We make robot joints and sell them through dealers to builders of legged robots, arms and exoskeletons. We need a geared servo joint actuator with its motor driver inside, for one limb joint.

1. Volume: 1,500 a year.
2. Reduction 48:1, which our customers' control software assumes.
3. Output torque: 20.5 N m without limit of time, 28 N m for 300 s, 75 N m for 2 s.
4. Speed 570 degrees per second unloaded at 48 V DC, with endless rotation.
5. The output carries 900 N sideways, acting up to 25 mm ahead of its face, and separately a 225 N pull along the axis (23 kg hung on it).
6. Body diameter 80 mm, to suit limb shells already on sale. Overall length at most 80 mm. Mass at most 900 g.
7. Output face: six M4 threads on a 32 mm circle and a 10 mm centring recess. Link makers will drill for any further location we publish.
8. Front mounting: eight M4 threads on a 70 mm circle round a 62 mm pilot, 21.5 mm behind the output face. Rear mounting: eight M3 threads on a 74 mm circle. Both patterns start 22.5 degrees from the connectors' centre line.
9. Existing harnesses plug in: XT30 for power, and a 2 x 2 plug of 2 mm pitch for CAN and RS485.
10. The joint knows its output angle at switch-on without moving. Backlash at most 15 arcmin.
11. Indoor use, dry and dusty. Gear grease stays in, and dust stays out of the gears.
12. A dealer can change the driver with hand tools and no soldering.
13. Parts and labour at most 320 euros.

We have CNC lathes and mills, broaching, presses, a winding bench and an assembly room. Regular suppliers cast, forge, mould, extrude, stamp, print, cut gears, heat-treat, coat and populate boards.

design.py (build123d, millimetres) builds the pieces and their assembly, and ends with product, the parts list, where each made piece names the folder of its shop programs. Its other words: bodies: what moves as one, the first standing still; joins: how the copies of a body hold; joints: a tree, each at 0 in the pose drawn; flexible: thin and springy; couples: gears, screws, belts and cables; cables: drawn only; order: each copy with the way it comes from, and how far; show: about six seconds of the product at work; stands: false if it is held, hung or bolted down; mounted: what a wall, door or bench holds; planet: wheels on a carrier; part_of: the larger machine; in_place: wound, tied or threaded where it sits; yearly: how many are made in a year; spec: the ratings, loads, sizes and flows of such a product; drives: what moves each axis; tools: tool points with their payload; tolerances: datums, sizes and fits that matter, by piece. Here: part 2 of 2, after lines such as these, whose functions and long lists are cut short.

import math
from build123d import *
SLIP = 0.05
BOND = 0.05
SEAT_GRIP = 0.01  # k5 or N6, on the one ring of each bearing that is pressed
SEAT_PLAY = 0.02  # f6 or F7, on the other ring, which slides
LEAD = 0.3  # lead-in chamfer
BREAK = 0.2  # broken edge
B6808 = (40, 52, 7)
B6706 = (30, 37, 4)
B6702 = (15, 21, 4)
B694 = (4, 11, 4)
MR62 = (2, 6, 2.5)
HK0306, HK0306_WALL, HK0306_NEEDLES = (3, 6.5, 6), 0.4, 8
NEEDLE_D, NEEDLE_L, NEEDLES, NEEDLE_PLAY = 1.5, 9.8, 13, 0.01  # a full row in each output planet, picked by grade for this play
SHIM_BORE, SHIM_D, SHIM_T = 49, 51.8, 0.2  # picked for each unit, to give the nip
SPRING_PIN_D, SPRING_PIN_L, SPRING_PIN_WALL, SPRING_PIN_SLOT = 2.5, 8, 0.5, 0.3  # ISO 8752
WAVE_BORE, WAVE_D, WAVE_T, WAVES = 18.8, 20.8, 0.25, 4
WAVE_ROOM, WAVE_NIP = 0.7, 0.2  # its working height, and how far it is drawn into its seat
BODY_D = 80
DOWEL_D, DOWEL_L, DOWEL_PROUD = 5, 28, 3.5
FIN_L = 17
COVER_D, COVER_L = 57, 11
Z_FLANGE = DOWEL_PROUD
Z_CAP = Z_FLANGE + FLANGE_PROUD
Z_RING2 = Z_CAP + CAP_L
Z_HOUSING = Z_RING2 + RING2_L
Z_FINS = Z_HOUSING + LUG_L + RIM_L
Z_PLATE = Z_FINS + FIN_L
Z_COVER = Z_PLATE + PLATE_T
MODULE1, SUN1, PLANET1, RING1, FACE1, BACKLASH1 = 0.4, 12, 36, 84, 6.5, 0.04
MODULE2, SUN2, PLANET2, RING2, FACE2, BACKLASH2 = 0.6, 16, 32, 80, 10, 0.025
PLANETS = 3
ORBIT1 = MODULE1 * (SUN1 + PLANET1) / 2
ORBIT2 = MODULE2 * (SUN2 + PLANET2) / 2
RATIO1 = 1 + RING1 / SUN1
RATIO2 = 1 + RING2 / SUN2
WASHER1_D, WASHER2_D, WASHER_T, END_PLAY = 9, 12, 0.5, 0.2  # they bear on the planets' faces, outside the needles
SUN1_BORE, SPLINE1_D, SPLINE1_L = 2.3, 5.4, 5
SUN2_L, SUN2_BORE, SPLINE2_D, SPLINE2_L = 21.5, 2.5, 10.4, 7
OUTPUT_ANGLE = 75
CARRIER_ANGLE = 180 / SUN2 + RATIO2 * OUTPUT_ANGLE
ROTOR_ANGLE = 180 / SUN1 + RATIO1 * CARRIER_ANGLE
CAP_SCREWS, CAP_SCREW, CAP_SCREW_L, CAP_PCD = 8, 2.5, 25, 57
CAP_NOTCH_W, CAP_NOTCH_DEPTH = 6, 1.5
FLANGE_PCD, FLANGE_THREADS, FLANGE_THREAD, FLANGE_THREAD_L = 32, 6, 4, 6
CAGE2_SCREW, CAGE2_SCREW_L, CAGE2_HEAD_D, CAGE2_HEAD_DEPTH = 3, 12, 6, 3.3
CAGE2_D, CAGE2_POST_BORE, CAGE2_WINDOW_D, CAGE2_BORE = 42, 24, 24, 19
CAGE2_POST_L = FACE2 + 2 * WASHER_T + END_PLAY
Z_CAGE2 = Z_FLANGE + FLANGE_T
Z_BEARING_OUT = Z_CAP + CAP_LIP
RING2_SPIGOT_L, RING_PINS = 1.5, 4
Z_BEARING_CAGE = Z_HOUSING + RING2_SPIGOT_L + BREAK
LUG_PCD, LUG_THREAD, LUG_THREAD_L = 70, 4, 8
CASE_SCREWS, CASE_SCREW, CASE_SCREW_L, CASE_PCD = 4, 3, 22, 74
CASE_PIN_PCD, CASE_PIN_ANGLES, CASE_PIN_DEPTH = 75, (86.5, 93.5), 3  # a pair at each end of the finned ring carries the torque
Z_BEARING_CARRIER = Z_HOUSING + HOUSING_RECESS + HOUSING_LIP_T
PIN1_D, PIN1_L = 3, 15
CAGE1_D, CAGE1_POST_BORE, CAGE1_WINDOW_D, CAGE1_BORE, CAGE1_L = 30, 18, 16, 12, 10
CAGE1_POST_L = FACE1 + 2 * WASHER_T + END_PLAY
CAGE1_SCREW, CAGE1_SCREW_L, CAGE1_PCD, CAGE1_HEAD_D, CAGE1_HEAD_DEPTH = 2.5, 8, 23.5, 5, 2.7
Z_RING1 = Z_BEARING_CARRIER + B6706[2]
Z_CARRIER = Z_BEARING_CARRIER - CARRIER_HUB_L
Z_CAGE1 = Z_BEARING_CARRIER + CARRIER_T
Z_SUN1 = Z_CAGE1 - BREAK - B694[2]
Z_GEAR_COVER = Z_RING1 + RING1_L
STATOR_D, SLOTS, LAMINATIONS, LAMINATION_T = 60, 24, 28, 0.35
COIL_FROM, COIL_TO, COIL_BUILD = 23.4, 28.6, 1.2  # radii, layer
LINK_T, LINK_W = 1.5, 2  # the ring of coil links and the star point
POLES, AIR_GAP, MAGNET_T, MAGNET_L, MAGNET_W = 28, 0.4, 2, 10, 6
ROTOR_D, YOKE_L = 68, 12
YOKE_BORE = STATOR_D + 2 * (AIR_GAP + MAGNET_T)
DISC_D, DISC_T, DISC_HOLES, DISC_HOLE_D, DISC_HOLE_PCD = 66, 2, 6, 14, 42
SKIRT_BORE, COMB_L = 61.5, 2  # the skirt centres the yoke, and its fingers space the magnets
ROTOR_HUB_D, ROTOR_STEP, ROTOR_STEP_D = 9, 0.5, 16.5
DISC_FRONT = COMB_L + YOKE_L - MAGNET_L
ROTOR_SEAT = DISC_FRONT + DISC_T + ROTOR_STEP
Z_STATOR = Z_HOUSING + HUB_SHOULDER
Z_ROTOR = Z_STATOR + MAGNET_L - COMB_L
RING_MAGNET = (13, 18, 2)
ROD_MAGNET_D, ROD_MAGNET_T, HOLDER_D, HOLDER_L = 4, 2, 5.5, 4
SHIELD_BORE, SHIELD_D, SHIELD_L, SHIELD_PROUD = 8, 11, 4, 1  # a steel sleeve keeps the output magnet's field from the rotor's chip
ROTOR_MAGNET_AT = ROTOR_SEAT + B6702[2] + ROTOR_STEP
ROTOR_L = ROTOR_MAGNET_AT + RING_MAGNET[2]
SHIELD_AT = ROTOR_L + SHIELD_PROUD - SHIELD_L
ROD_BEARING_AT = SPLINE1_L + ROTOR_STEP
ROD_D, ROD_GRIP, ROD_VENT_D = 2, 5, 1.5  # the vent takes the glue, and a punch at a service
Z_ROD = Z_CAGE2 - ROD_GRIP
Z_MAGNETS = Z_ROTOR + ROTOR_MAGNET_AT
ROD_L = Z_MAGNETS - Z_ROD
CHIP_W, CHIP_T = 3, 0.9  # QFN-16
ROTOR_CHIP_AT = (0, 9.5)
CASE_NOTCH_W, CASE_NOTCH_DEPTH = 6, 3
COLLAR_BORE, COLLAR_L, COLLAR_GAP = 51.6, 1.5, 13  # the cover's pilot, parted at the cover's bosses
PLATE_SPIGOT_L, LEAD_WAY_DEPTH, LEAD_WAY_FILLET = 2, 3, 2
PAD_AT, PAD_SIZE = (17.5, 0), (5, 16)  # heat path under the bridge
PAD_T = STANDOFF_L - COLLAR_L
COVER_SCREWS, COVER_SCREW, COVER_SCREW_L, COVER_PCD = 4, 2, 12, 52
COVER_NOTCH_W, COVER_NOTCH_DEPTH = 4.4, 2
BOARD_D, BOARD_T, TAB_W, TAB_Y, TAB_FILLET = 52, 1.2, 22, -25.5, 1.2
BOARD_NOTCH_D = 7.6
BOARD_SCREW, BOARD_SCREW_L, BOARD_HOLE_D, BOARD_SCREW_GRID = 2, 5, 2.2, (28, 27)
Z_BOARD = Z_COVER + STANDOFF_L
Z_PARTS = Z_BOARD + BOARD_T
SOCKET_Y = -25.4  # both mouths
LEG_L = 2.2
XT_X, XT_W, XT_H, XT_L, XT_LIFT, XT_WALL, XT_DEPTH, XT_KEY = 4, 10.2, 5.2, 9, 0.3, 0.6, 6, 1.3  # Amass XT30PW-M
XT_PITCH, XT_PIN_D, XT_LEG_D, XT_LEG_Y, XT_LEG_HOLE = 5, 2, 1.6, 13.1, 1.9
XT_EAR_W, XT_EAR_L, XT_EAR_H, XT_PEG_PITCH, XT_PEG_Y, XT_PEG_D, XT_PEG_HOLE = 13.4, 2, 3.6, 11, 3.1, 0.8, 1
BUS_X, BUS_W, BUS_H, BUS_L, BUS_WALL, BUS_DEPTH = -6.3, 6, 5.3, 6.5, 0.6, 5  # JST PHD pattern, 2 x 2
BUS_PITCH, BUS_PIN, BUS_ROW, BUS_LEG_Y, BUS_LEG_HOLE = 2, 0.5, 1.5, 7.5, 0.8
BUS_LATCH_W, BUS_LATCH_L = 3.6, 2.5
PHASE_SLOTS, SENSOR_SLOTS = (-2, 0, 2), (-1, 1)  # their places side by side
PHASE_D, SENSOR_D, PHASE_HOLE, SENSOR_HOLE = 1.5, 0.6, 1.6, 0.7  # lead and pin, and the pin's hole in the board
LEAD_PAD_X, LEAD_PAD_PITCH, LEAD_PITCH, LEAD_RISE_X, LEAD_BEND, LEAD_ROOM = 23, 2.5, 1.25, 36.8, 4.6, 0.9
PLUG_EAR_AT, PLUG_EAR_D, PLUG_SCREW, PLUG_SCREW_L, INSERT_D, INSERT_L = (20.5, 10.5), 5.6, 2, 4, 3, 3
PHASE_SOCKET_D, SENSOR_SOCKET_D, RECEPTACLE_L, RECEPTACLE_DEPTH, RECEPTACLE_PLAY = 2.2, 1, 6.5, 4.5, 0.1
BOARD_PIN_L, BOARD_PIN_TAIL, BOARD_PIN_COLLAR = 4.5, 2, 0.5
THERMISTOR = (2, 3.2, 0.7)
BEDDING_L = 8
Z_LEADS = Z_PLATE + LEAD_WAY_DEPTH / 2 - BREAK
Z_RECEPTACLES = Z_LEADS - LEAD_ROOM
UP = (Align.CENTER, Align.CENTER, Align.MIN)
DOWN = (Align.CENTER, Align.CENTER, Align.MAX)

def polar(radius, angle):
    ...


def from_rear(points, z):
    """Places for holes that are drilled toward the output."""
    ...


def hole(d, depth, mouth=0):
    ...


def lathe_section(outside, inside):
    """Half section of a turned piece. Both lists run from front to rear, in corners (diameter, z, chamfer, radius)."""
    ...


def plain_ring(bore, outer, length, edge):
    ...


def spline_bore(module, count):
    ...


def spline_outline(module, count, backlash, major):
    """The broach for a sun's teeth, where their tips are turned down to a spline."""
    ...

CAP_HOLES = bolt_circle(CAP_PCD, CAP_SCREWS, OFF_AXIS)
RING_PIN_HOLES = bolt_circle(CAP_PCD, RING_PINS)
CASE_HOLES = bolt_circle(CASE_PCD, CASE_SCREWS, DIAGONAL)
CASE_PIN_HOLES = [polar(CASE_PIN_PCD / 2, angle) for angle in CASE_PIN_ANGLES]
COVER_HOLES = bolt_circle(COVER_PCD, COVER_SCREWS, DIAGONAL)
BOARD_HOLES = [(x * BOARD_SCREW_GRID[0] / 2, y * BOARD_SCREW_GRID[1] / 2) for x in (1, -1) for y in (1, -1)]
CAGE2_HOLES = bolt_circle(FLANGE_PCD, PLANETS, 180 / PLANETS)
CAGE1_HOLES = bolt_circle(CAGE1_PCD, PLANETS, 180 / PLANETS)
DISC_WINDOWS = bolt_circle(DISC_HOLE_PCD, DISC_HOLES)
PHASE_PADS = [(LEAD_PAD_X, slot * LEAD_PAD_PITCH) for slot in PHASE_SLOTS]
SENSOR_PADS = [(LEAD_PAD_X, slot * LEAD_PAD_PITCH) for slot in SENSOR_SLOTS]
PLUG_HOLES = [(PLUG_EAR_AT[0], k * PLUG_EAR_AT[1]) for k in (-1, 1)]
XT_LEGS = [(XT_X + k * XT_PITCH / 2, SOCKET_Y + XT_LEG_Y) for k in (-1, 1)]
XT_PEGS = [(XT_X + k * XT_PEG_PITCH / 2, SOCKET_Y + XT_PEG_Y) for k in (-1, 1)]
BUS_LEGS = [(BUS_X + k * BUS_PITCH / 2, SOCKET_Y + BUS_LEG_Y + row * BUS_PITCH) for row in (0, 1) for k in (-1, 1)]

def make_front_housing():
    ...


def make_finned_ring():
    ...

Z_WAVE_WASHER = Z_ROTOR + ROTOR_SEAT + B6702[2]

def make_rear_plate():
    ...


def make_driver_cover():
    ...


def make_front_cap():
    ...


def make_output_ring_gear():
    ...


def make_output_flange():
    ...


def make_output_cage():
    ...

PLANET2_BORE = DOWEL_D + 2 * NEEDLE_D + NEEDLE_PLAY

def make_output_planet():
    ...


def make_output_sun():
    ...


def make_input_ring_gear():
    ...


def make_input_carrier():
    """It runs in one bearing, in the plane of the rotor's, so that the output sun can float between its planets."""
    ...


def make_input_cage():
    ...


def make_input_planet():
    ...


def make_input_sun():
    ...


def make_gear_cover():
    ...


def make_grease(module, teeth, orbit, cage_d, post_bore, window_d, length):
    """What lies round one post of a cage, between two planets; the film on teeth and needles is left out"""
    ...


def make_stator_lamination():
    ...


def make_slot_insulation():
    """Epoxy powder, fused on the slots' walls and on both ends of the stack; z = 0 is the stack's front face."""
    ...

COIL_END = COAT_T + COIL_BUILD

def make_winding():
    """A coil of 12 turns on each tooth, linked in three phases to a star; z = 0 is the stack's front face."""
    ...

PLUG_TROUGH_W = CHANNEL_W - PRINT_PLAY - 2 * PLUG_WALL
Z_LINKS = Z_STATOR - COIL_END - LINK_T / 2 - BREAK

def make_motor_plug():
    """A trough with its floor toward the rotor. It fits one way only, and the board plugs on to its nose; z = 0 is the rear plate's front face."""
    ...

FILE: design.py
def make_lead_bedding():
    """Holds the five leads in the plug's leg."""
    with BuildPart() as bedding:
        with BuildSketch():
            with Locations((LEAD_RISE_X, 0)):
                Rectangle(2 * LEAD_ROOM, PLUG_TROUGH_W)
            for slots, d in ((PHASE_SLOTS, PHASE_D), (SENSOR_SLOTS, SENSOR_D)):
                with Locations(*[(LEAD_RISE_X, slot * LEAD_PITCH) for slot in slots]):
                    Circle(d / 2 + SLIP, mode=Mode.SUBTRACT)
        extrude(amount=BEDDING_L)
    return bedding.part


def make_receptacle(pin_d, outer):
    """Its spring fingers are left out"""
    with BuildPart() as receptacle:
        Cylinder(outer / 2, RECEPTACLE_L, align=UP)
        with Locations((0, 0, RECEPTACLE_L)):
            hole(pin_d, RECEPTACLE_DEPTH, (outer - pin_d) / 4)
    return receptacle.part


def make_board_pin(d, collar_d):
    """Its collar bears on the board's underside, at z = 0."""
    outside = [(d, -BOARD_PIN_L, d / 3), (d, -BOARD_PIN_COLLAR), (collar_d, -BOARD_PIN_COLLAR), (collar_d, 0), (d, 0), (d, BOARD_PIN_TAIL)]
    with BuildPart() as pin:
        revolve(lathe_section(outside, [(0, -BOARD_PIN_L), (0, BOARD_PIN_TAIL)]), Axis.Z)
    return pin.part


def make_thermistor():
    with BuildPart() as thermistor:
        Box(*THERMISTOR, align=DOWN)
        fillet(thermistor.edges().filter_by(Axis.Z), LEAD)
    return thermistor.part


YOKE_PROFILE = plain_ring(YOKE_BORE, ROTOR_D, YOKE_L, BREAK)


def make_rotor_yoke():
    with BuildPart() as yoke:
        revolve(lathe_section(*YOKE_PROFILE), Axis.Z)
    return yoke.part


def make_rotor_magnet():
    """An arc with parallel sides, on +X."""
    with BuildPart() as magnet:
        revolve(lathe_section(*plain_ring(STATOR_D + 2 * AIR_GAP, YOKE_BORE - BOND, MAGNET_L, BREAK)), Axis.Z)
        Box(ROTOR_D, MAGNET_W, MAGNET_L, align=(Align.MIN, Align.CENTER, Align.MIN), mode=Mode.INTERSECT)
    return magnet.part


DISC_REAR = DISC_FRONT + DISC_T
SKIRT_D, COMB_SLOT_W = YOKE_BORE - BOND, MAGNET_W + BOND
DISC_PROFILE = (
    [(SKIRT_D, 0, LEAD), (SKIRT_D, DISC_FRONT), (DISC_D, DISC_FRONT), (DISC_D, DISC_REAR, BREAK), (ROTOR_STEP_D, DISC_REAR), (ROTOR_STEP_D, ROTOR_SEAT),
     (B6702[0] + SEAT_GRIP, ROTOR_SEAT), (B6702[0] + SEAT_GRIP, ROTOR_MAGNET_AT, LEAD), (RING_MAGNET[0] - BOND, ROTOR_MAGNET_AT), (RING_MAGNET[0] - BOND, ROTOR_L, LEAD)],
    [(spline_bore(MODULE1, SUN1), 0, LEAD), (spline_bore(MODULE1, SUN1), ROD_BEARING_AT), (MR62[1] - SEAT_GRIP, ROD_BEARING_AT),
     (MR62[1] - SEAT_GRIP, ROD_BEARING_AT + MR62[2], BREAK), (SHIELD_BORE, ROD_BEARING_AT + MR62[2]), (SHIELD_BORE, SHIELD_AT), (SHIELD_D, SHIELD_AT), (SHIELD_D, ROTOR_L, BREAK)],
)


def make_rotor_disc():
    with BuildPart() as disc:
        revolve(lathe_section(*DISC_PROFILE), Axis.Z)
        with BuildSketch():
            Circle(SKIRT_BORE / 2)
            Circle(ROTOR_HUB_D / 2, mode=Mode.SUBTRACT)
        extrude(amount=DISC_FRONT, mode=Mode.SUBTRACT)
        chamfer(disc.edges().group_by(Axis.Z)[0].filter_by(lambda edge: math.isclose(edge.radius, ROTOR_HUB_D / 2)), LEAD)
        with BuildSketch():
            with PolarLocations(SKIRT_BORE / 2, POLES):
                Rectangle(3 * MAGNET_T, COMB_SLOT_W)
        extrude(amount=COMB_L, mode=Mode.SUBTRACT)
        extrude(spline_outline(MODULE1, SUN1, BACKLASH1, SPLINE1_D), ROD_BEARING_AT, mode=Mode.SUBTRACT)
        with from_rear(DISC_WINDOWS, DISC_REAR):
            hole(DISC_HOLE_D, DISC_T)
    return disc.part


SHIELD_PROFILE = plain_ring(SHIELD_BORE, SHIELD_D - BOND, SHIELD_L, BREAK)
ROD_PROFILE = [(ROD_D - SEAT_PLAY, 0, 2 * LEAD), (ROD_D - SEAT_PLAY, ROD_L, LEAD)], [(0, 0), (0, ROD_L)]
HOLDER_FLOOR = HOLDER_L - ROD_MAGNET_T
HOLDER_PROFILE = (
    [(HOLDER_D, 0, BREAK), (HOLDER_D, HOLDER_L, BREAK)],
    [(ROD_D, 0, LEAD), (ROD_D, HOLDER_FLOOR), (ROD_MAGNET_D + BOND, HOLDER_FLOOR), (ROD_MAGNET_D + BOND, HOLDER_L, BREAK)],
)


def make_encoder_shield():
    with BuildPart() as shield:
        revolve(lathe_section(*SHIELD_PROFILE), Axis.Z)
    return shield.part


def make_encoder_rod():
    with BuildPart() as rod:
        revolve(lathe_section(*ROD_PROFILE), Axis.Z)
    return rod.part


def make_magnet_holder():
    """The magnet lies on its floor, and the rod stops against the magnet."""
    with BuildPart() as holder:
        revolve(lathe_section(*HOLDER_PROFILE), Axis.Z)
    return holder.part


def make_output_encoder_magnet():
    with BuildPart() as magnet:
        Cylinder(ROD_MAGNET_D / 2, ROD_MAGNET_T, align=UP)
        chamfer(magnet.edges().filter_by(GeomType.CIRCLE), BREAK)
    return magnet.part


# ---------------------------------------------------------------- the driver


def board_outline():
    with BuildSketch() as outline:
        Circle(BOARD_D / 2)
        with Locations((0, TAB_Y)):
            Rectangle(BOARD_D, BOARD_D, align=(Align.CENTER, Align.MAX), mode=Mode.SUBTRACT)
            Rectangle(TAB_W, -TAB_Y, align=(Align.CENTER, Align.MIN))
        fillet(outline.vertices().group_by(Axis.Y)[0], TAB_FILLET)
        with Locations(*COVER_HOLES):
            Circle(BOARD_NOTCH_D / 2, mode=Mode.SUBTRACT)
        fillet([v for v in outline.vertices() if abs(abs(v.X) - TAB_W / 2) < 0.01 and math.hypot(v.X, v.Y) < BOARD_D / 2 + 0.01], 0.5)
        fillet([v for v in outline.vertices() if any(abs(math.dist((v.X, v.Y), c) - BOARD_NOTCH_D / 2) < 0.01 for c in COVER_HOLES) and math.hypot(v.X, v.Y) > BOARD_D / 2 - 0.01], TAB_FILLET)
    return outline.sketch


def make_driver_board():
    with BuildPart() as board:
        extrude(board_outline(), BOARD_T)
        for points, d in ((BOARD_HOLES, BOARD_HOLE_D), (XT_LEGS, XT_LEG_HOLE), (XT_PEGS, XT_PEG_HOLE), (BUS_LEGS, BUS_LEG_HOLE),
                          (PHASE_PADS, PHASE_HOLE), (SENSOR_PADS, SENSOR_HOLE)):
            with from_rear(points, BOARD_T):
                hole(d, BOARD_T)
    return board.part


XT_AXIS = XT_LIFT + XT_H / 2


def make_power_socket():
    """XT30 shell, keyed by two bevels on the minus side; the mouth lies on y = 0 and the board on z = 0."""
    with BuildPart() as socket:
        with BuildSketch(Plane.XZ):
            with Locations((0, XT_AXIS)):
                RectangleRounded(XT_W, XT_H, XT_WALL)
        extrude(amount=-XT_L)
        with Locations((0, XT_PEG_Y, 0)):
            Box(XT_EAR_W, XT_EAR_L, XT_EAR_H, align=UP)
            with GridLocations(XT_PEG_PITCH, 0, 2, 1):
                Cylinder(XT_PEG_D / 2, XT_EAR_H / 2, align=UP, mode=Mode.SUBTRACT)
        with BuildSketch(Plane.XZ) as mouth:
            with Locations((0, XT_AXIS)):
                Rectangle(XT_W - 2 * XT_WALL, XT_H - 2 * XT_WALL)
            chamfer(mouth.vertices().group_by(Axis.X)[0], XT_KEY)
        extrude(amount=-XT_DEPTH, mode=Mode.SUBTRACT)
        with BuildSketch(Plane.XZ):
            with Locations((0, XT_AXIS)), GridLocations(XT_PITCH, 0, 2, 1):
                Circle(XT_PIN_D / 2)
        extrude(amount=-XT_L, mode=Mode.SUBTRACT)
    return socket.part


def make_power_contact():
    """A split bullet pin with its leg down into the board."""
    with BuildPart() as contact:
        with BuildSketch(Plane.XZ.offset(-1)):
            with Locations((0, XT_AXIS)):
                Circle(XT_PIN_D / 2)
        extrude(amount=1 - XT_LEG_Y - XT_PIN_D / 2)
        fillet(contact.edges().filter_by(GeomType.CIRCLE), XT_PIN_D / 4)
        with Locations((0, XT_LEG_Y, XT_AXIS)):
            Cylinder(XT_LEG_D / 2, XT_AXIS + LEG_L, align=DOWN)
        with BuildSketch(Plane.XZ):
            with Locations((0, XT_AXIS)):
                Rectangle(2 * XT_PIN_D, LEAD)
                Rectangle(LEAD, 2 * XT_PIN_D)
        extrude(amount=1 - XT_DEPTH, mode=Mode.SUBTRACT)
    return contact.part


def make_bus_socket():
    """Shrouded 2 x 2 header with a latch window and a key slot in its roof."""
    with BuildPart() as socket:
        Box(BUS_W, BUS_L, BUS_H, align=(Align.CENTER, Align.MIN, Align.MIN))
        with Locations((0, 0, BUS_WALL / 2)):
            Box(BUS_W - 2 * BUS_WALL, BUS_DEPTH, BUS_H - 1.5 * BUS_WALL, align=(Align.CENTER, Align.MIN, Align.MIN), mode=Mode.SUBTRACT)
        with BuildSketch(Plane.XY.offset(BUS_H)):
            Rectangle(BUS_LATCH_W, BUS_LATCH_L / 2, align=(Align.CENTER, Align.MIN))
            Rectangle(BUS_PITCH / 2, BUS_LATCH_L, align=(Align.CENTER, Align.MIN))
        extrude(amount=-BUS_WALL, mode=Mode.SUBTRACT)
        with BuildSketch():
            Rectangle(BUS_LATCH_W, BUS_LATCH_L / 2, align=(Align.CENTER, Align.MIN))
        extrude(amount=BUS_WALL, mode=Mode.SUBTRACT)
        with BuildSketch(Plane.XZ):
            with Locations((0, BUS_ROW + BUS_PITCH / 2)), GridLocations(BUS_PITCH, BUS_PITCH, 2, 2):
                Rectangle(BUS_PIN, BUS_PIN)
        extrude(amount=-BUS_L, mode=Mode.SUBTRACT)
    return socket.part


def make_bus_pin(row):
    height, leg_y = BUS_ROW + row * BUS_PITCH, BUS_LEG_Y + row * BUS_PITCH
    with BuildPart() as pin:
        with Locations((0, leg_y + BUS_PIN / 2, height + BUS_PIN / 2)):
            Box(BUS_PIN, leg_y - 1, BUS_PIN, align=(Align.CENTER, Align.MAX, Align.MAX))
            Box(BUS_PIN, BUS_PIN, height + LEG_L, align=(Align.CENTER, Align.MAX, Align.MAX))
    return pin.part


def make_encoder_chip():
    with BuildPart() as chip:
        Box(CHIP_W, CHIP_W, CHIP_T, align=DOWN)
    return chip.part


def make_gap_pad():
    with BuildPart() as pad:
        Box(*PAD_SIZE, PAD_T, align=UP)
    return pad.part


# ---------------------------------------------------------------- standard parts


def make_ring(bore, outer, length, edge=0):
    with BuildPart() as ring:
        revolve(lathe_section(*plain_ring(bore, outer, length, edge)), Axis.Z)
    return ring.part


def make_inner_ring(bore, outer, width):
    land = bore + 0.27 * (outer - bore)
    with BuildPart() as ring:
        revolve(lathe_section([(land, 0), (land, width)], [(bore, 0, BREAK), (bore, width, BREAK)]), Axis.Z)
    return ring.part


def make_outer_ring(bore, outer, width):
    """With the balls and both seals, which lie a little under the faces."""
    lip, land = bore + 0.27 * (outer - bore) + 0.1, outer - 0.27 * (outer - bore)
    inside = [(land, 0), (land, BREAK), (lip, BREAK), (lip, width - BREAK), (land, width - BREAK), (land, width)]
    with BuildPart() as ring:
        revolve(lathe_section([(outer, 0, BREAK), (outer, width, BREAK)], inside), Axis.Z)
    return ring.part


def make_needle_row():
    """Loose needles that run in the planet's own bore; a web joins them into one solid"""
    middle = (PLANET2_BORE - NEEDLE_D) / 2
    with BuildPart() as needles:
        with BuildSketch():
            Circle(middle + BREAK / 2)
            Circle(middle - BREAK / 2, mode=Mode.SUBTRACT)
            with PolarLocations(middle, NEEDLES):
                Circle(NEEDLE_D / 2)
        extrude(amount=NEEDLE_L)
    return needles.part


def make_small_needle_cup():
    bore, outer, width = HK0306
    with BuildPart() as cup:
        Cylinder(outer / 2, width, align=UP)
        fillet(cup.edges().filter_by(GeomType.CIRCLE), LEAD)
        Cylinder(bore / 2 + LEAD, width, align=UP, mode=Mode.SUBTRACT)
        with Locations((0, 0, width / 2)):
            Cylinder(outer / 2 - HK0306_WALL, width - 2 * HK0306_WALL, mode=Mode.SUBTRACT)
    return cup.part


def make_small_needles():
    bore, outer, width = HK0306
    needle, room = (outer - bore) / 2 - HK0306_WALL, width - 2 * HK0306_WALL
    middle = (bore + needle) / 2
    with BuildPart() as needles:
        with Locations((0, 0, width / 2)):
            Cylinder(middle + LEAD, room - 0.2)
            Cylinder(middle - LEAD, room, mode=Mode.SUBTRACT)
            with PolarLocations(middle, HK0306_NEEDLES):
                Cylinder(needle / 2 - 0.01, room - 1.2)
    return needles.part


def make_wave_washer():
    rise = WAVE_ROOM + WAVE_NIP - WAVE_T
    angles = range(0, 360, 360 // (6 * WAVES))
    with BuildLine() as rims:
        for d in (WAVE_BORE, WAVE_D):
            Spline(*[(*polar(d / 2, a), rise * math.sin(math.radians(WAVES * a / 2)) ** 2) for a in angles], periodic=True)
    with BuildPart() as washer:
        extrude(Face.make_surface_from_curves(*rims.edges()), WAVE_T, dir=(0, 0, 1))
    return washer.part


def make_pin(d, length):
    with BuildPart() as pin:
        revolve(lathe_section([(d, 0, 0, d / 10), (d, length, d / 10)], [(0, 0), (0, length)]), Axis.Z)
    return pin.part


def make_spring_pin():
    """Its slot lies on +Y."""
    with BuildPart() as pin:
        Cylinder(SPRING_PIN_D / 2, SPRING_PIN_L, align=UP)
        chamfer(pin.edges().filter_by(GeomType.CIRCLE), SPRING_PIN_WALL / 2)
        Cylinder(SPRING_PIN_D / 2 - SPRING_PIN_WALL, SPRING_PIN_L, align=UP, mode=Mode.SUBTRACT)
        Box(SPRING_PIN_SLOT, SPRING_PIN_D, SPRING_PIN_L, align=(Align.CENTER, Align.MIN, Align.MIN), mode=Mode.SUBTRACT)
    return pin.part


def make_insert():
    with BuildPart() as insert:
        Cylinder(INSERT_D / 2, INSERT_L, align=DOWN)
        hole(PLUG_SCREW, INSERT_L)
    return insert.part


def make_screw(size, length, head_d, head_h, key, button=False, knurls=0):
    """ISO 4762 or, as a button head, ISO 7380; the head bears on z = 0."""
    with BuildPart() as screw:
        Cylinder(size / 2, length, align=DOWN)
        chamfer(screw.edges().sort_by(Axis.Z)[0], 0.12 * size)
        if button:
            with BuildSketch(Plane.XZ):
                with BuildLine():
                    Polyline((0.65 * key, head_h), (0, head_h), (0, 0), (head_d / 2, 0), (head_d / 2, head_h / 5))
                    RadiusArc((head_d / 2, head_h / 5), (0.65 * key, head_h), -head_d / 2)
                make_face()
            revolve(axis=Axis.Z)
        else:
            Cylinder(head_d / 2, head_h, align=UP)
            fillet(screw.edges().sort_by(Axis.Z)[-1], head_h / 10)
        with BuildSketch(Plane.XY.offset(head_h)):
            RegularPolygon(key / 2, 6, major_radius=False)
        extrude(amount=-0.55 * size if not button else -0.4 * size, mode=Mode.SUBTRACT)
        with Locations((0, 0, head_h)):
            Cone(0.5 * key, 0.6 * key, 0.1 * key, align=DOWN, mode=Mode.SUBTRACT)
        if knurls:
            with BuildSketch():
                with PolarLocations(head_d / 2, knurls):
                    RegularPolygon(head_d / 40, 4)
            extrude(amount=0.75 * head_h, mode=Mode.SUBTRACT)
    return screw.part


# ---------------------------------------------------------------- the assembly


def on_axis(z, angle=0):
    return Location((0, 0, z), (0, 0, angle))


def on_orbit(orbit, carrier_angle, z, spin=0):
    """A place on each planet pin; spin is a planet's turn for one of its carrier."""
    angles = [carrier_angle + 360 * k / PLANETS for k in range(PLANETS)]
    return [Location((*polar(orbit, a), z), (0, 0, a * spin)) for a in angles]


def spring_pin_at(x, y, z):
    """With its slot in the line of the load."""
    return Location((x, y, z), (0, 0, math.degrees(math.atan2(y, x))))


def numbered(name, count):
    return [f"{name}-{k + 1}" for k in range(count)]


Z_PLANET2 = Z_CAGE2 + WASHER_T + END_PLAY / 2
Z_PLANET1 = Z_CAGE1 + WASHER_T + END_PLAY / 2
Z_SUN2 = Z_CARRIER + SPLINE2_L - SUN2_L
Z_CASE_PINS = (Z_FINS - CASE_PIN_DEPTH, Z_PLATE + CASE_PIN_DEPTH - SPRING_PIN_L)
THERMISTOR_X = COIL_TO - THERMISTOR[0] / 2

if __name__ == "__main__":
    needle_cup1, needles1, needles2 = make_small_needle_cup(), make_small_needles(), make_needle_row()
    planet2, planet1 = make_output_planet(), make_input_planet()
    washer2, washer1 = make_ring(DOWEL_D + SLIP, WASHER2_D, WASHER_T), make_ring(PIN1_D + SLIP, WASHER1_D, WASHER_T)
    grease2 = make_grease(MODULE2, (SUN2, PLANET2, RING2), ORBIT2, CAGE2_D, CAGE2_POST_BORE, CAGE2_WINDOW_D, CAGE2_POST_L)
    grease1 = make_grease(MODULE1, (SUN1, PLANET1, RING1), ORBIT1, CAGE1_D, CAGE1_POST_BORE, CAGE1_WINDOW_D, CAGE1_POST_L)
    dowel, pin1, spring_pin = make_pin(DOWEL_D, DOWEL_L), make_pin(PIN1_D, PIN1_L), make_spring_pin()
    outer_6808, inner_6808 = make_outer_ring(*B6808), make_inner_ring(*B6808)
    phase_receptacle, sensor_receptacle = make_receptacle(PHASE_D, PHASE_SOCKET_D), make_receptacle(SENSOR_D, SENSOR_SOCKET_D)
    phase_pin, sensor_pin = make_board_pin(PHASE_D, PHASE_SOCKET_D), make_board_pin(SENSOR_D, SENSOR_SOCKET_D)
    insert, peg = make_insert(), make_pin(XT_PEG_D, LEG_L + XT_EAR_H / 2)
    lamination, magnet, chip = make_stator_lamination(), make_rotor_magnet(), make_encoder_chip()
    contact, lower_pin, upper_pin = make_power_contact(), make_bus_pin(0), make_bus_pin(1)
    cap_screw = make_screw(CAP_SCREW, CAP_SCREW_L, 4.7, 1.4, 1.5, button=True)
    case_screw = make_screw(CASE_SCREW, CASE_SCREW_L, 5.5, 3, 2.5, knurls=36)
    cage2_screw = make_screw(CAGE2_SCREW, CAGE2_SCREW_L, 5.5, 3, 2.5)
    cage1_screw = make_screw(CAGE1_SCREW, CAGE1_SCREW_L, 4.5, 2.5, 2)
    cover_screw = make_screw(COVER_SCREW, COVER_SCREW_L, 3.8, 2, 1.5)
    board_screw = make_screw(BOARD_SCREW, BOARD_SCREW_L, 3.8, 2, 1.5)
    plug_screw = make_screw(PLUG_SCREW, PLUG_SCREW_L, 3.8, 2, 1.5)
    head_down = Rotation(180, 0, 0)

    assembly = Compound(children=[
        on_axis(Z_HOUSING) * make_front_housing(),  # Front housing-1
        on_axis(Z_FINS) * make_finned_ring(),  # Finned ring-1
        on_axis(Z_PLATE) * make_rear_plate(),  # Rear plate-1
        on_axis(Z_COVER) * make_driver_cover(),  # Driver cover-1
        on_axis(Z_RING2) * make_output_ring_gear(),  # Output ring gear-1
        on_axis(Z_CAP) * make_front_cap(),  # Front cap-1
        on_axis(Z_RING1) * make_input_ring_gear(),  # Input ring gear-1
        on_axis(Z_GEAR_COVER) * make_gear_cover(),  # Gear cover-1
        on_axis(Z_BEARING_OUT - SHIM_T) * make_ring(SHIM_BORE, SHIM_D, SHIM_T),  # Bearing shim-1
        *[spring_pin_at(x, y, Z_HOUSING - SPRING_PIN_L / 2) * spring_pin for x, y in RING_PIN_HOLES],  # Ring pin
        *[spring_pin_at(x, y, z) * spring_pin for z in Z_CASE_PINS for x, y in CASE_PIN_HOLES],  # Case pin
        *[Pos(x, y, Z_CAP + CAP_NOTCH_DEPTH) * head_down * cap_screw for x, y in CAP_HOLES],  # Cap screw

        *[Pos(x, y, Z_COVER - CASE_NOTCH_DEPTH) * case_screw for x, y in CASE_HOLES],  # Case screw
        *[Pos(x, y, Z_COVER + COVER_L - COVER_NOTCH_DEPTH) * cover_screw for x, y in COVER_HOLES],  # Cover screw
        *[on_axis(Z_STATOR + k * LAMINATION_T) * lamination for k in range(LAMINATIONS)],  # Stator lamination
        on_axis(Z_STATOR) * make_slot_insulation(),  # Slot insulation-1
        on_axis(Z_STATOR) * make_winding(),  # Stator winding-1
        Pos(THERMISTOR_X, 0, Z_STATOR - COIL_END) * make_thermistor(),  # Thermistor-1
        on_axis(Z_FINS + (FIN_L - BEDDING_L) / 2) * make_lead_bedding(),  # Lead bedding-1
        on_axis(Z_PLATE) * make_motor_plug(),  # Motor plug-1
        *[Pos(x, y, Z_RECEPTACLES) * phase_receptacle for x, y in PHASE_PADS],  # Phase receptacle
        *[Pos(x, y, Z_RECEPTACLES) * sensor_receptacle for x, y in SENSOR_PADS],  # Sensor receptacle
        *[Pos(x, y, Z_PLATE + LEAD_WAY_DEPTH) * insert for x, y in PLUG_HOLES],  # Plug insert
        *[Pos(x, y, Z_COVER) * plug_screw for x, y in PLUG_HOLES],  # Plug screw
        on_axis(Z_ROTOR, ROTOR_ANGLE) * make_rotor_disc(),  # Rotor disc-1
        on_axis(Z_STATOR) * make_rotor_yoke(),  # Rotor yoke-1
        *[on_axis(Z_STATOR, ROTOR_ANGLE + 360 * k / POLES) * magnet for k in range(POLES)],  # Rotor magnet
        on_axis(Z_ROTOR + SHIELD_AT) * make_encoder_shield(),  # Encoder shield-1
        on_axis(Z_SUN1, ROTOR_ANGLE) * make_input_sun(),  # Input sun gear-1
        on_axis(Z_MAGNETS) * make_ring(*RING_MAGNET, BREAK),  # Rotor encoder magnet-1
        on_axis(Z_CARRIER, CARRIER_ANGLE) * make_input_carrier(),  # Input carrier-1
        on_axis(Z_CAGE1, CARRIER_ANGLE) * make_input_cage(),  # Input cage-1
        on_axis(Z_SUN2, CARRIER_ANGLE) * make_output_sun(),  # Output sun gear-1
        *[place * pin1 for place in on_orbit(ORBIT1, CARRIER_ANGLE, Z_BEARING_CARRIER)],  # Input planet pin
        *[place * washer1 for z in (0, CAGE1_POST_L - WASHER_T) for place in on_orbit(ORBIT1, CARRIER_ANGLE, Z_CAGE1 + z)],  # Input thrust washer
        *[place * planet1 for place in on_orbit(ORBIT1, CARRIER_ANGLE, Z_PLANET1, 1 - RING1 / PLANET1)],  # Input planet gear
        *[place * needle_cup1 for place in on_orbit(ORBIT1, CARRIER_ANGLE, Z_PLANET1 + (FACE1 - HK0306[2]) / 2)],  # Input needle cup
        *[place * needles1 for place in on_orbit(ORBIT1, CARRIER_ANGLE, Z_PLANET1 + (FACE1 - HK0306[2]) / 2)],  # Input needles
        *[on_axis(Z_BEARING_CARRIER + CAGE1_HEAD_DEPTH, CARRIER_ANGLE) * Pos(x, y) * head_down * cage1_screw for x, y in CAGE1_HOLES],  # Input cage screw
        *[on_axis(Z_CAGE1, CARRIER_ANGLE + 360 * k / PLANETS) * grease1 for k in range(PLANETS)],  # Input grease
        on_axis(Z_FLANGE, OUTPUT_ANGLE) * make_output_flange(),  # Output flange-1
        on_axis(Z_CAGE2, OUTPUT_ANGLE) * make_output_cage(),  # Output cage-1
        *[place * dowel for place in on_orbit(ORBIT2, OUTPUT_ANGLE, 0)],  # Output dowel
        *[place * washer2 for z in (0, CAGE2_POST_L - WASHER_T) for place in on_orbit(ORBIT2, OUTPUT_ANGLE, Z_CAGE2 + z)],  # Output thrust washer
        *[place * planet2 for place in on_orbit(ORBIT2, OUTPUT_ANGLE, Z_PLANET2, 1 - RING2 / PLANET2)],  # Output planet gear
        *[place * needles2 for place in on_orbit(ORBIT2, OUTPUT_ANGLE, Z_PLANET2 + (FACE2 - NEEDLE_L) / 2)],  # Output needles
        *[on_axis(Z_CAGE2, OUTPUT_ANGLE + 360 * k / PLANETS) * grease2 for k in range(PLANETS)],  # Output grease
        *[on_axis(Z_FLANGE + CAGE2_HEAD_DEPTH, OUTPUT_ANGLE) * Pos(x, y) * head_down * cage2_screw for x, y in CAGE2_HOLES],  # Output cage screw
        on_axis(Z_ROD) * make_encoder_rod(),  # Encoder rod-1
        on_axis(Z_MAGNETS - HOLDER_FLOOR) * make_magnet_holder(),  # Magnet holder-1
        on_axis(Z_MAGNETS) * make_output_encoder_magnet(),  # Output encoder magnet-1
        *[on_axis(z) * outer_6808 for z in (Z_BEARING_OUT, Z_BEARING_CAGE)],  # Bearing 6808 outer
        *[on_axis(z) * inner_6808 for z in (Z_BEARING_OUT, Z_BEARING_CAGE)],  # Bearing 6808 inner
        on_axis(Z_BEARING_CARRIER) * make_outer_ring(*B6706),  # Bearing 6706 outer-1
        on_axis(Z_BEARING_CARRIER) * make_inner_ring(*B6706),  # Bearing 6706 inner-1
        on_axis(Z_ROTOR + ROTOR_SEAT) * make_outer_ring(*B6702),  # Bearing 6702 outer-1
        on_axis(Z_ROTOR + ROTOR_SEAT) * make_inner_ring(*B6702),  # Bearing 6702 inner-1
        on_axis(Z_WAVE_WASHER) * make_wave_washer(),  # Rotor wave washer-1
        on_axis(Z_SUN1) * make_outer_ring(*B694),  # Bearing 694 outer-1
        on_axis(Z_SUN1) * make_inner_ring(*B694),  # Bearing 694 inner-1
        on_axis(Z_ROTOR + ROD_BEARING_AT) * make_outer_ring(*MR62),  # Bearing MR62 outer-1
        on_axis(Z_ROTOR + ROD_BEARING_AT) * make_inner_ring(*MR62),  # Bearing MR62 inner-1
        on_axis(Z_BOARD) * make_driver_board(),  # Driver board-1
        on_axis(Z_BOARD) * chip,  # Output encoder-1
        Pos(*ROTOR_CHIP_AT, Z_BOARD) * chip,  # Rotor encoder-1
        *[Pos(x, y, Z_BOARD) * phase_pin for x, y in PHASE_PADS],  # Phase pin
        *[Pos(x, y, Z_BOARD) * sensor_pin for x, y in SENSOR_PADS],  # Sensor pin
        Pos(*PAD_AT, Z_COVER + COLLAR_L) * make_gap_pad(),  # Thermal pad-1
        *[Pos(x, y, Z_PARTS) * board_screw for x, y in BOARD_HOLES],  # Board screw
        Pos(XT_X, SOCKET_Y, Z_PARTS) * make_power_socket(),  # Power socket-1
        *[Pos(x, SOCKET_Y, Z_PARTS) * contact for x, _ in XT_LEGS],  # Power contact
        *[Pos(x, y, Z_PARTS - LEG_L) * peg for x, y in XT_PEGS],  # Power peg
        Pos(BUS_X, SOCKET_Y, Z_PARTS) * make_bus_socket(),  # Bus socket-1
        *[Pos(x, SOCKET_Y, Z_PARTS) * lower_pin for x, _ in BUS_LEGS[:2]],  # Lower bus pin
        *[Pos(x, SOCKET_Y, Z_PARTS) * upper_pin for x, _ in BUS_LEGS[2:]],  # Upper bus pin
    ])


# ---------------------------------------------------------------- the product

AXIS = [0, 0, 1]
BLACK = "black anodised"
XT30 = "XT30PW-M board socket, right angle, 15 A, 30 A peak"
SPRING_PIN = f"slotted spring pin ISO 8752 {SPRING_PIN_D} x {SPRING_PIN_L}, heavy duty, 4.38 kN"
GREASE = "synthetic gear grease, NLGI 1, EP, -40 to 150 C"
HEADER = "shrouded header 2 x 2, 2.0 mm pitch, right angle"


def made(folder, material, finish):
    return {"folder": folder, "material": material, "finish": finish}


def bought(name, material, finish, grams):
    return {"bought": name, "material": material, "finish": finish, "grams": grams}


def ball_bearing(code, closure, size, grams):
    name = f"deep groove ball bearing {code}{closure}, {size[0]} x {size[1]} x {size[2]}"
    return {f"Bearing {code} {ring}": bought(name, "bearing steel", "ground steel", round(grams * share, 2)) for ring, share in (("outer", 0.65), ("inner", 0.35))}


def bearing(code, k=1):
    return [f"Bearing {code} outer-{k}", f"Bearing {code} inner-{k}"]


def put(copies, way=0, travel=30):
    """One step; way is +1 from the driver's side, -1 from the output's."""
    step = {"put": [copies] if isinstance(copies, str) else copies}
    return {**step, "from": [0, 0, way], "travel": travel} if way else step


def planet_set(stage, k):
    parts = ("planet gear", "needle cup", "needles") if stage == "Input" else ("planet gear", "needles")
    return [f"{stage} {part}-{k}" for part in parts]


def planet_group(stage, k):
    gear, *needles = planet_set(stage, k)
    return {"group": f"{stage} planet {k}", "steps": [put(gear), put(needles, 1, 15)]}


def lead(slot, d, socket_d, start_x, start_z, colour):
    """Out under the rotor, up the plug's leg and in along its arm, to the side of its receptacle."""
    y = slot * LEAD_PITCH
    out, back = [1, 0, 0], [-1, 0, 0]
    return {"d": d, "finish": colour, "through": [
        ["case", [start_x, y, start_z], out],
        ["case", [LEAD_RISE_X - LEAD_BEND, y, start_z], out],
        ["case", [LEAD_RISE_X, y, start_z + LEAD_BEND], AXIS],
        ["case", [LEAD_RISE_X, y, Z_LEADS - LEAD_BEND], AXIS],
        ["case", [LEAD_RISE_X - LEAD_BEND, y, Z_LEADS], back],
        ["case", [LEAD_PAD_X + socket_d / 2, slot * LEAD_PAD_PITCH, Z_LEADS], back],
    ]}


EACH_PLANET = range(1, PLANETS + 1)
LAMINATION_COPIES = numbered("Stator lamination", LAMINATIONS)
MAGNET_COPIES = numbered("Rotor magnet", POLES)
POWER_SOCKET = ["Power socket-1", *numbered("Power contact", 2), *numbered("Power peg", 2)]
BUS_SOCKET = ["Bus socket-1", *numbered("Lower bus pin", 2), *numbered("Upper bus pin", 2)]
RECEPTACLES = [*numbered("Phase receptacle", len(PHASE_PADS)), *numbered("Sensor receptacle", len(SENSOR_PADS))]
BOARD_PINS = [*numbered("Phase pin", len(PHASE_PADS)), *numbered("Sensor pin", len(SENSOR_PADS))]
CASE_PINS = numbered("Case pin", 2 * len(CASE_PIN_HOLES))
OUTPUT_PAIR, INPUT_PAIR = ["Output flange", "Output cage"], ["Input carrier", "Input cage"]

product = {
    "name": "Geared servo joint actuator, 80 mm, 48:1",
    "yearly": 1500,
    "part_of": "robot limb",
    "stands": False,
    "mounted": ["Front housing-1"],
    "pieces": {
        "Front housing": made("front_housing", "aluminium 6061-T6", BLACK),
        "Finned ring": made("finned_ring", "aluminium 6063-T6", BLACK),
        "Rear plate": made("rear_plate", "aluminium 6061-T6", BLACK),
        "Driver cover": made("driver_cover", "aluminium 6061-T6", BLACK),
        "Front cap": made("front_cap", "aluminium 6061-T6", BLACK),
        "Gear cover": made("gear_cover", "aluminium 6061-T6", "aluminium"),
        # Both ring gears are cut from steel that is sold tempered to 30 HRC, so no quench distorts them; their hollow flanks see 840 MPa at the peak
        "Output ring gear": made("output_ring_gear", "alloy steel 42CrMo4", "bright steel"),
        "Output flange": made("output_flange", "aluminium 7075-T6", "bright aluminium"),
        "Output cage": made("output_cage", "aluminium 7075-T6", "aluminium"),
        "Output planet gear": made("output_planet", "case-hardening steel 16MnCr5", "steel"),
        "Output sun gear": made("output_sun", "case-hardening steel 16MnCr5", "steel"),
        "Input ring gear": made("input_ring_gear", "alloy steel 42CrMo4", "steel"),
        "Input carrier": made("input_carrier", "alloy steel 42CrMo4", "steel"),
        "Input cage": made("input_cage", "alloy steel 42CrMo4", "steel"),
        "Input planet gear": made("input_planet", "case-hardening steel 16MnCr5", "steel"),
        "Input sun gear": made("input_sun", "case-hardening steel 16MnCr5", "steel"),
        "Stator lamination": made("stator_lamination", "electrical steel M270-35A", "steel"),
        "Rotor disc": made("rotor_disc", "aluminium 7075-T6", "aluminium"),
        "Rotor yoke": made("rotor_yoke", "mild steel S235", "zinc steel"),
        "Encoder rod": made("encoder_rod", "stainless steel 303", "stainless steel"),
        "Magnet holder": made("magnet_holder", "aluminium 6061-T6", "aluminium"),
        "Encoder shield": made("encoder_shield", "mild steel S235", "zinc steel"),
        "Motor plug": made("motor_plug", "PA12", "dark grey plastic"),
        "Driver board": made("driver_board", "FR4", "#c4ccc0 plastic"),
        "Slot insulation": bought("epoxy resin powder for slot insulation, class H, 0.2 thick", "resin", "#2f7d4f plastic", 1.7),
        # Wound in the house from bought wire; each coil is drawn as one solid
        "Stator winding": bought("enamelled copper wire 0.56, class H: three-phase motor winding, 48 V 6.5 A", "copper", "copper", 25),
        "Rotor magnet": bought("arc magnet N42SH, 10 x 6 x 2", "neodymium magnet", "nickel", 0.89),
        "Thermistor": bought("NTC thermistor 10k, film type", "epoxy", "black plastic", 0.05),
        "Lead bedding": bought("RTV silicone adhesive, neutral cure, 200 C", "silicone", "white rubber", 0.2),
        "Phase receptacle": bought("pin receptacle for 1.5 pins, 2.2 x 6.5, 20 A", "brass", "gold", 0.13),
        "Sensor receptacle": bought("pin receptacle for 0.6 pins, 1 x 6.5, 3 A", "brass", "gold", 0.03),
        "Phase pin": bought("board pin with collar, 1.5 x 6.5, 20 A", "brass", "gold", 0.1),
        "Sensor pin": bought("board pin with collar, 0.6 x 6.5, 3 A", "brass", "gold", 0.02),
        "Plug insert": {"bought": f"INSERT M{PLUG_SCREW}x{INSERT_L}", "finish": "brass"},
        "Output grease": bought(GREASE, "grease", "#d9b45a rubber", 1.3),
        "Input grease": bought(GREASE, "grease", "#d9b45a rubber", 0.27),
        # Seven pole pairs, half the motor's: its field cancels on the axis, where the output's chip lies
        "Rotor encoder magnet": bought("encoder ring 18 x 13 x 2, 14 poles on its face, neodymium", "neodymium magnet", "nickel", 1.8),
        "Output encoder magnet": bought("disc magnet 4 x 2, magnetised across, neodymium", "neodymium magnet", "nickel", 0.19),
        # Its filter is set to 370 Hz, to follow the rotor through a start; the output's chip may be slow
        "Rotor encoder": bought("magnetic angle encoder chip MA732, 14 bit, 3.3 V", "epoxy", "black plastic", 0.03),
        "Output encoder": bought("magnetic angle encoder chip MA730, 14 bit, 3.3 V", "epoxy", "black plastic", 0.03),
        "Thermal pad": bought("thermal gap pad 16 x 5 x 2, 3 W/mK, self-adhesive", "silicone", "#8fa3b5 rubber", 0.4),  # squeezed by a quarter
        "Power socket": bought(XT30, "PA6", "#f59a10 plastic", 0.5),
        "Power contact": bought(XT30, "brass", "gold", 0.4),
        "Power peg": bought(XT30, "brass", "tin", 0.02),
        "Bus socket": bought(HEADER, "PA6", "#eceadf plastic", 0.15),
        "Lower bus pin": bought(HEADER, "brass", "tin", 0.02),
        "Upper bus pin": bought(HEADER, "brass", "tin", 0.03),
        **ball_bearing("6808", "-2RS", B6808, 32),
        **ball_bearing("6706", "-ZZ", B6706, 8),
        **ball_bearing("6702", "-ZZ", B6702, 3.4),
        **ball_bearing("694", "-ZZ", B694, 1.75),
        **ball_bearing("MR62", "-ZZ", MR62, 0.3),
        "Bearing shim": bought(f"shim ring {SHIM_BORE} x {SHIM_D} x {SHIM_T}, from a set of 0.1 to 0.35 in steps of 0.025", "spring steel", "steel", 0.35),
        "Output needles": bought(f"{NEEDLES} needle rollers DIN 5402 {NEEDLE_D} x {NEEDLE_L}, G2", "bearing steel 100Cr6", "bright steel", 1.77),
        "Input needle cup": bought("drawn cup needle bearing HK0306, 3 x 6.5 x 6", "case-hardened sheet steel", "bright steel", 0.45),
        "Input needles": bought("drawn cup needle bearing HK0306, 3 x 6.5 x 6", "bearing steel 100Cr6 needles in a steel cage", "bright steel", 0.35),
        "Output dowel": bought(f"hardened and ground bearing pin {DOWEL_D} h6 x {DOWEL_L}", "hardened steel, 60 HRC", "bright steel", 4.3),
        "Input planet pin": bought(f"hardened and ground bearing pin {PIN1_D} h6 x {PIN1_L}", "hardened steel, 60 HRC", "ground steel", 0.88),
        **dict.fromkeys(("Ring pin", "Case pin"), {**bought(SPRING_PIN, "spring steel", "blackened steel", 0.18), "flexible": True}),
        "Output thrust washer": bought(f"hardened thrust washer {DOWEL_D} x {WASHER2_D} x {WASHER_T}", "hardened steel", "steel", 0.36),
        "Input thrust washer": bought(f"hardened thrust washer {PIN1_D} x {WASHER1_D} x {WASHER_T}", "hardened steel", "steel", 0.22),
        # It takes up the stack's tolerance and loads rotor and first carrier toward the output
        "Rotor wave washer": {**bought("wave spring washer 18.8 x 20.8 x 0.25, 4 waves, 1.3 free, 18 N at 0.7", "spring steel", "blackened steel", 0.12), "flexible": True},
        # Every screw is set with medium thread locker, which is not listed as a join
        "Cap screw": {"bought": f"ISO7380 M{CAP_SCREW}x{CAP_SCREW_L}", "finish": "blackened steel"},
        "Case screw": {"bought": f"ISO4762 M{CASE_SCREW}x{CASE_SCREW_L}", "finish": "nickel"},
        "Cover screw": {"bought": f"ISO4762 M{COVER_SCREW}x{COVER_SCREW_L}", "finish": "nickel"},
        "Board screw": {"bought": f"ISO4762 M{BOARD_SCREW}x{BOARD_SCREW_L}", "finish": "nickel"},
        "Plug screw": {"bought": f"ISO4762 M{PLUG_SCREW}x{PLUG_SCREW_L}", "finish": "nickel"},
        "Output cage screw": {"bought": f"ISO4762 M{CAGE2_SCREW}x{CAGE2_SCREW_L}", "finish": "nickel"},
        "Input cage screw": {"bought": f"ISO4762 M{CAGE1_SCREW}x{CAGE1_SCREW_L}", "finish": "blackened steel"},
    },
    # Each planet carrier is a matched pair: screwed together, reamed through for its three pins, marked, and parted to take the planets
    "tolerances": {"together": [OUTPUT_PAIR, INPUT_PAIR]},
    "bodies": {
        "case": ["Front housing-1"],
        "output": ["Output flange-1", "Output cage-1", *numbered("Output dowel", PLANETS), *numbered("Output thrust washer", 2 * PLANETS),
                   *numbered("Output cage screw", PLANETS), *numbered("Output grease", PLANETS), "Encoder rod-1", "Magnet holder-1", "Output encoder magnet-1",
                   *numbered("Bearing 6808 inner", 2), "Bearing MR62 inner-1"],
        "carrier": ["Input carrier-1", "Input cage-1", "Output sun gear-1", *numbered("Input planet pin", PLANETS), *numbered("Input thrust washer", 2 * PLANETS),
                    *numbered("Input cage screw", PLANETS), *numbered("Input grease", PLANETS), "Bearing 6706 inner-1", "Bearing 694 outer-1"],
        "rotor": ["Rotor disc-1", "Rotor yoke-1", *MAGNET_COPIES, "Input sun gear-1", "Rotor encoder magnet-1", "Encoder shield-1",
                  "Bearing 694 inner-1", "Bearing 6702 inner-1", "Bearing MR62 outer-1"],
        **{f"{stage.lower()} planet {k}": planet_set(stage, k) for stage in ("Output", "Input") for k in EACH_PLANET},
    },
    "joins": [
        ["Input ring gear-1", "Front housing-1", "press"],  # with retaining compound, which holds it when the hub is hot
        ["Gear cover-1", "Front housing-1", "glue"],
        *[[pin, part, "press"] for pin in numbered("Ring pin", RING_PINS) for part in ("Front housing-1", "Output ring gear-1")],
        *[[pin, part, "press"] for pin in CASE_PINS[:2] for part in ("Front housing-1", "Finned ring-1")],
        *[[pin, part, "press"] for pin in CASE_PINS[2:] for part in ("Finned ring-1", "Rear plate-1")],
        *[[sheet, "Front housing-1", "glue"] for sheet in LAMINATION_COPIES],
        *[[sheet, below, "glue"] for sheet, below in zip(LAMINATION_COPIES[1:], LAMINATION_COPIES)],
        ["Slot insulation-1", LAMINATION_COPIES[0], "glue"],  # fused to the whole stack
        ["Stator winding-1", "Slot insulation-1", "glue"],
        ["Thermistor-1", "Stator winding-1", "glue"],
        *[[part, "Motor plug-1", "glue"] for part in ("Lead bedding-1", *RECEPTACLES)],
        *[[insert, "Motor plug-1", "press"] for insert in numbered("Plug insert", len(PLUG_HOLES))],
        *[[part, "Driver board-1", "solder"] for part in ("Output encoder-1", "Rotor encoder-1", *POWER_SOCKET[1:], *BUS_SOCKET[1:], *BOARD_PINS)],
        ["Thermal pad-1", "Rear plate-1", "glue"],
        ["Rotor disc-1", "Rotor yoke-1", "glue"],
        *[[pole, "Rotor yoke-1", "glue"] for pole in MAGNET_COPIES],
        *[[part, "Rotor disc-1", "glue"] for part in ("Input sun gear-1", "Rotor encoder magnet-1", "Encoder shield-1")],
        *[[ring, "Rotor disc-1", "press"] for ring in ("Bearing 6702 inner-1", "Bearing MR62 outer-1")],
        ["Output sun gear-1", "Input carrier-1", "glue"],
        *[[ring, "Input carrier-1", "press"] for ring in ("Bearing 6706 inner-1", "Bearing 694 outer-1")],
        *[[f"Input planet pin-{k}", plate, "press"] for k in EACH_PLANET for plate in ("Input carrier-1", "Input cage-1")],
        *[[f"Output dowel-{k}", plate, "press"] for k in EACH_PLANET for plate in ("Output flange-1", "Output cage-1")],
        *[[f"Input needle cup-{k}", f"Input planet gear-{k}", "press"] for k in EACH_PLANET],
        ["Bearing 6808 inner-1", "Output flange-1", "press"],
        ["Bearing 6808 inner-2", "Output cage-1", "press"],
        ["Encoder rod-1", "Output flange-1", "glue"],
        *[[part, "Magnet holder-1", "glue"] for part in ("Encoder rod-1", "Output encoder magnet-1")],
    ],
    "joints": [
        {"name": "output", "type": "hinge", "on": "case", "moves": "output", "at": [0, 0, Z_BEARING_OUT + B6808[2] / 2], "axis": AXIS},
        {"name": "carrier", "type": "hinge", "on": "case", "moves": "carrier", "at": [0, 0, Z_BEARING_CARRIER + B6706[2] / 2], "axis": AXIS},
        {"name": "rotor", "type": "hinge", "on": "case", "moves": "rotor", "at": [0, 0, Z_ROTOR + ROTOR_SEAT + B6702[2] / 2], "axis": AXIS},
        *[{"name": f"output planet {k}", "type": "hinge", "on": "output", "moves": f"output planet {k}", "at": list(place.position), "axis": AXIS}
          for k, place in zip(EACH_PLANET, on_orbit(ORBIT2, OUTPUT_ANGLE, Z_PLANET2 + FACE2 / 2))],
        *[{"name": f"input planet {k}", "type": "hinge", "on": "carrier", "moves": f"input planet {k}", "at": list(place.position), "axis": AXIS}
          for k, place in zip(EACH_PLANET, on_orbit(ORBIT1, CARRIER_ANGLE, Z_PLANET1 + FACE1 / 2))],
    ],
    "couples": [
        *[{"follows": f"output planet {k}", "drive": "output", "ratio": -RING2 / PLANET2, "between": [f"Output planet gear-{k}", "Output ring gear-1"], "planet": True} for k in EACH_PLANET],
        {"follows": "carrier", "drive": "output", "ratio": RATIO2, "between": ["Output sun gear-1", "Output planet gear-1"], "planet": True},
        *[{"follows": f"input planet {k}", "drive": "carrier", "ratio": -RING1 / PLANET1, "between": [f"Input planet gear-{k}", "Input ring gear-1"], "planet": True} for k in EACH_PLANET],
        {"follows": "rotor", "drive": "carrier", "ratio": RATIO1, "between": ["Input sun gear-1", "Input planet gear-1"], "planet": True},
    ],
    # The rated 28 N m holds for 300 s and 20.5 N m without end, the peak for 2 s; the speed is that at 48 V
    "drives": [{"joint": "output", "by": ["Stator winding-1", "Rotor yoke-1"], "rated": 28, "peak": 75, "speed": 570, "brake": False}],
    "tools": [{"on": "Output flange-1", "at": [0, 0, Z_FLANGE], "payload_kg": 23}],  # the axial rating of 225 N, hung on the flange
    # Rails: VBUS, 12 to 48 V DC from the XT30 socket, 6.5 A rated and 20.2 A for 2 s, feeds the bridge and the gate driver;
    #   +3V3, 0.2 A from the board's 100 V step-down converter, feeds the microcontroller, both encoders and both transceivers.
    # Braking returns its energy to the supply. If VBUS passes 54 V the bridge stops feeding it and shorts the winding; the surge diode takes the rest, at 77 V at most.
    # Motor: six 100 V MOSFETs with a 1 milliohm shunt in each leg, through three pins, the motor plug and three 0.75 mm2 PTFE leads.
    # Thermistor: an ADC input, through two pins of the same plug and two 0.6 mm leads that run between the phase leads.
    # Rotor and output encoders: soldered under the board, read by SPI. The 2 x 2 socket: CAN in its left column, RS485 in its right.
    # No brake, fan, fuse or stop button: the joint stops on a bus command or timeout, behind the robot's own fuse and contactor.
    # The driver's room is open at the sockets' window, so no IP number is claimed.
    "cables": [
        *[lead(slot, PHASE_D, PHASE_SOCKET_D, COIL_FROM + LINK_W / 2, Z_LINKS, colour) for slot, colour in zip(PHASE_SLOTS, ("yellow rubber", "red rubber", "blue rubber"))],
        *[lead(slot, SENSOR_D, SENSOR_SOCKET_D, THERMISTOR_X, Z_STATOR - COIL_END - THERMISTOR[2] / 2, "white rubber") for slot in SENSOR_SLOTS],
    ],
    "order": [
        put("Front housing-1"),
        put(numbered("Ring pin", RING_PINS), -1, 10),
        put(CASE_PINS[:2], 1, 10),
        # Each stage is meshed with its ring gear and greased on the bench, and goes in as a cartridge
        {"group": "first stage", "steps": [
            put("Input carrier-1"),
            put(bearing("6706"), -1, 15),
            put(bearing("694"), 1, 10),
            put("Output sun gear-1", -1, 15),
            put(numbered("Input planet pin", PLANETS), 1, 10),
            put(numbered("Input thrust washer", PLANETS), 1, 15),
            *[step for k in EACH_PLANET for step in (planet_group("Input", k), put(f"@Input planet {k}", 1, 15))],
            put(numbered("Input thrust washer", 2 * PLANETS)[PLANETS:], 1, 10),
            put("Input ring gear-1", 1, 15),
            put(numbered("Input grease", PLANETS), 1, 15),
            put("Input cage-1", 1, 15),
            put(numbered("Input cage screw", PLANETS), -1),
        ]},
        put("@first stage", 1, 45),
        put("Gear cover-1", 1, 10),
        {"group": "second stage", "steps": [
            put("Output flange-1"),
            put(bearing("6808", 1), 1, 15),
            put(numbered("Output dowel", PLANETS), -1),
            put(numbered("Output thrust washer", PLANETS), 1, 20),
            *[step for k in EACH_PLANET for step in (planet_group("Output", k), put(f"@Output planet {k}", 1, 20))],
            put(numbered("Output thrust washer", 2 * PLANETS)[PLANETS:], 1, 10),
            put("Output ring gear-1", 1),
            put(numbered("Output grease", PLANETS), 1, 20),
            put("Output cage-1", 1, 20),
            put(numbered("Output cage screw", PLANETS), -1, 20),
            put(bearing("6808", 2), 1, 15),
        ]},
        put("@second stage", -1),
        put("Bearing shim-1", -1, 10),
        put("Front cap-1", -1, 15),
        put(numbered("Cap screw", CAP_SCREWS), -1, 35),
        {"group": "stator", "steps": [
            put(LAMINATION_COPIES[0]),
            *[put(sheet, 1, 5) for sheet in LAMINATION_COPIES[1:]],
            {"put": ["Slot insulation-1"], "in_place": "poured"},
            {"put": ["Stator winding-1"], "in_place": "wound"},
            put("Thermistor-1", -1, 5),
        ]},
        put("@stator", 1),
        {"group": "rotor", "steps": [
            put("Rotor disc-1"),
            put(bearing("MR62"), 1, 15),
            put(bearing("6702"), 1, 10),
            put("Input sun gear-1", -1, 20),
            put("Rotor yoke-1", -1, 10),
            put(MAGNET_COPIES, -1, 15),
            put("Rotor encoder magnet-1", 1, 10),
            put("Encoder shield-1", 1, 10),
        ]},
        put("@rotor", 1),
        # The plug hangs aside on its leads until the rotor is in
        {"group": "plug", "steps": [
            put("Motor plug-1"),
            put(numbered("Plug insert", len(PLUG_HOLES)), 1, 10),
            put(RECEPTACLES, 1, 10),
            {"put": ["Lead bedding-1"], "in_place": "poured"},
        ]},
        put("@plug", 1),
        put("Finned ring-1", 1),
        put(CASE_PINS[2:], 1, 10),
        put("Rotor wave washer-1", 1, 10),
        put("Rear plate-1", 1, 15),
        put(numbered("Case screw", CASE_SCREWS), 1),
        put(numbered("Plug screw", len(PLUG_HOLES)), 1, 15),
        {"group": "rod", "steps": [
            put("Magnet holder-1"),
            put("Output encoder magnet-1", 1, 10),
            put("Encoder rod-1", -1, 10),
        ]},
        put("@rod", 1, 60),
        put("Thermal pad-1", 1, 10),
        {"group": "driver", "steps": [
            put("Driver board-1"),
            put(["Output encoder-1", "Rotor encoder-1"], -1, 5),
            put(BOARD_PINS, -1, 10),
            put(POWER_SOCKET, 1, 10),
            put(BUS_SOCKET, 1, 10),
        ]},
        put("@driver", 1, 15),
        put(numbered("Board screw", len(BOARD_HOLES)), 1, 15),
        put("Driver cover-1", 1, 15),
        put(numbered("Cover screw", COVER_SCREWS), 1, 20),
    ],
    "show": [
        {"move": {"output": 90}, "seconds": 1.2},
        {"move": {"output": -90}, "seconds": 1.8},
        {"move": {"output": 360}, "seconds": 3},
    ],
    "spec": {
        "size": [BODY_D, BODY_D, Z_COVER + COVER_L],
        "grams": 777,
        "volts": 48,
        "watts": 312,
        "mates": [["Rear plate-1", f"PCD {CASE_PCD}"], ["Front housing-1", f"PCD {LUG_PCD}"], ["Output flange-1", f"PCD {FLANGE_PCD}"]],
        "loads": [
            {"on": "Output flange-1", "newtons": 900, "way": [1, 0, 0], "at": [0, 0, Z_FLANGE]},
            {"on": "Output flange-1", "newtons": 900, "way": [1, 0, 0], "at": [0, 0, Z_FLANGE - 25]},  # in the middle of a bolted-on link
            {"on": "Output flange-1", "newtons": 225, "way": [0, 0, -1], "at": [0, 0, Z_FLANGE]},
            {"joint": "output", "newton_metres": 75},
        ],
    },
}
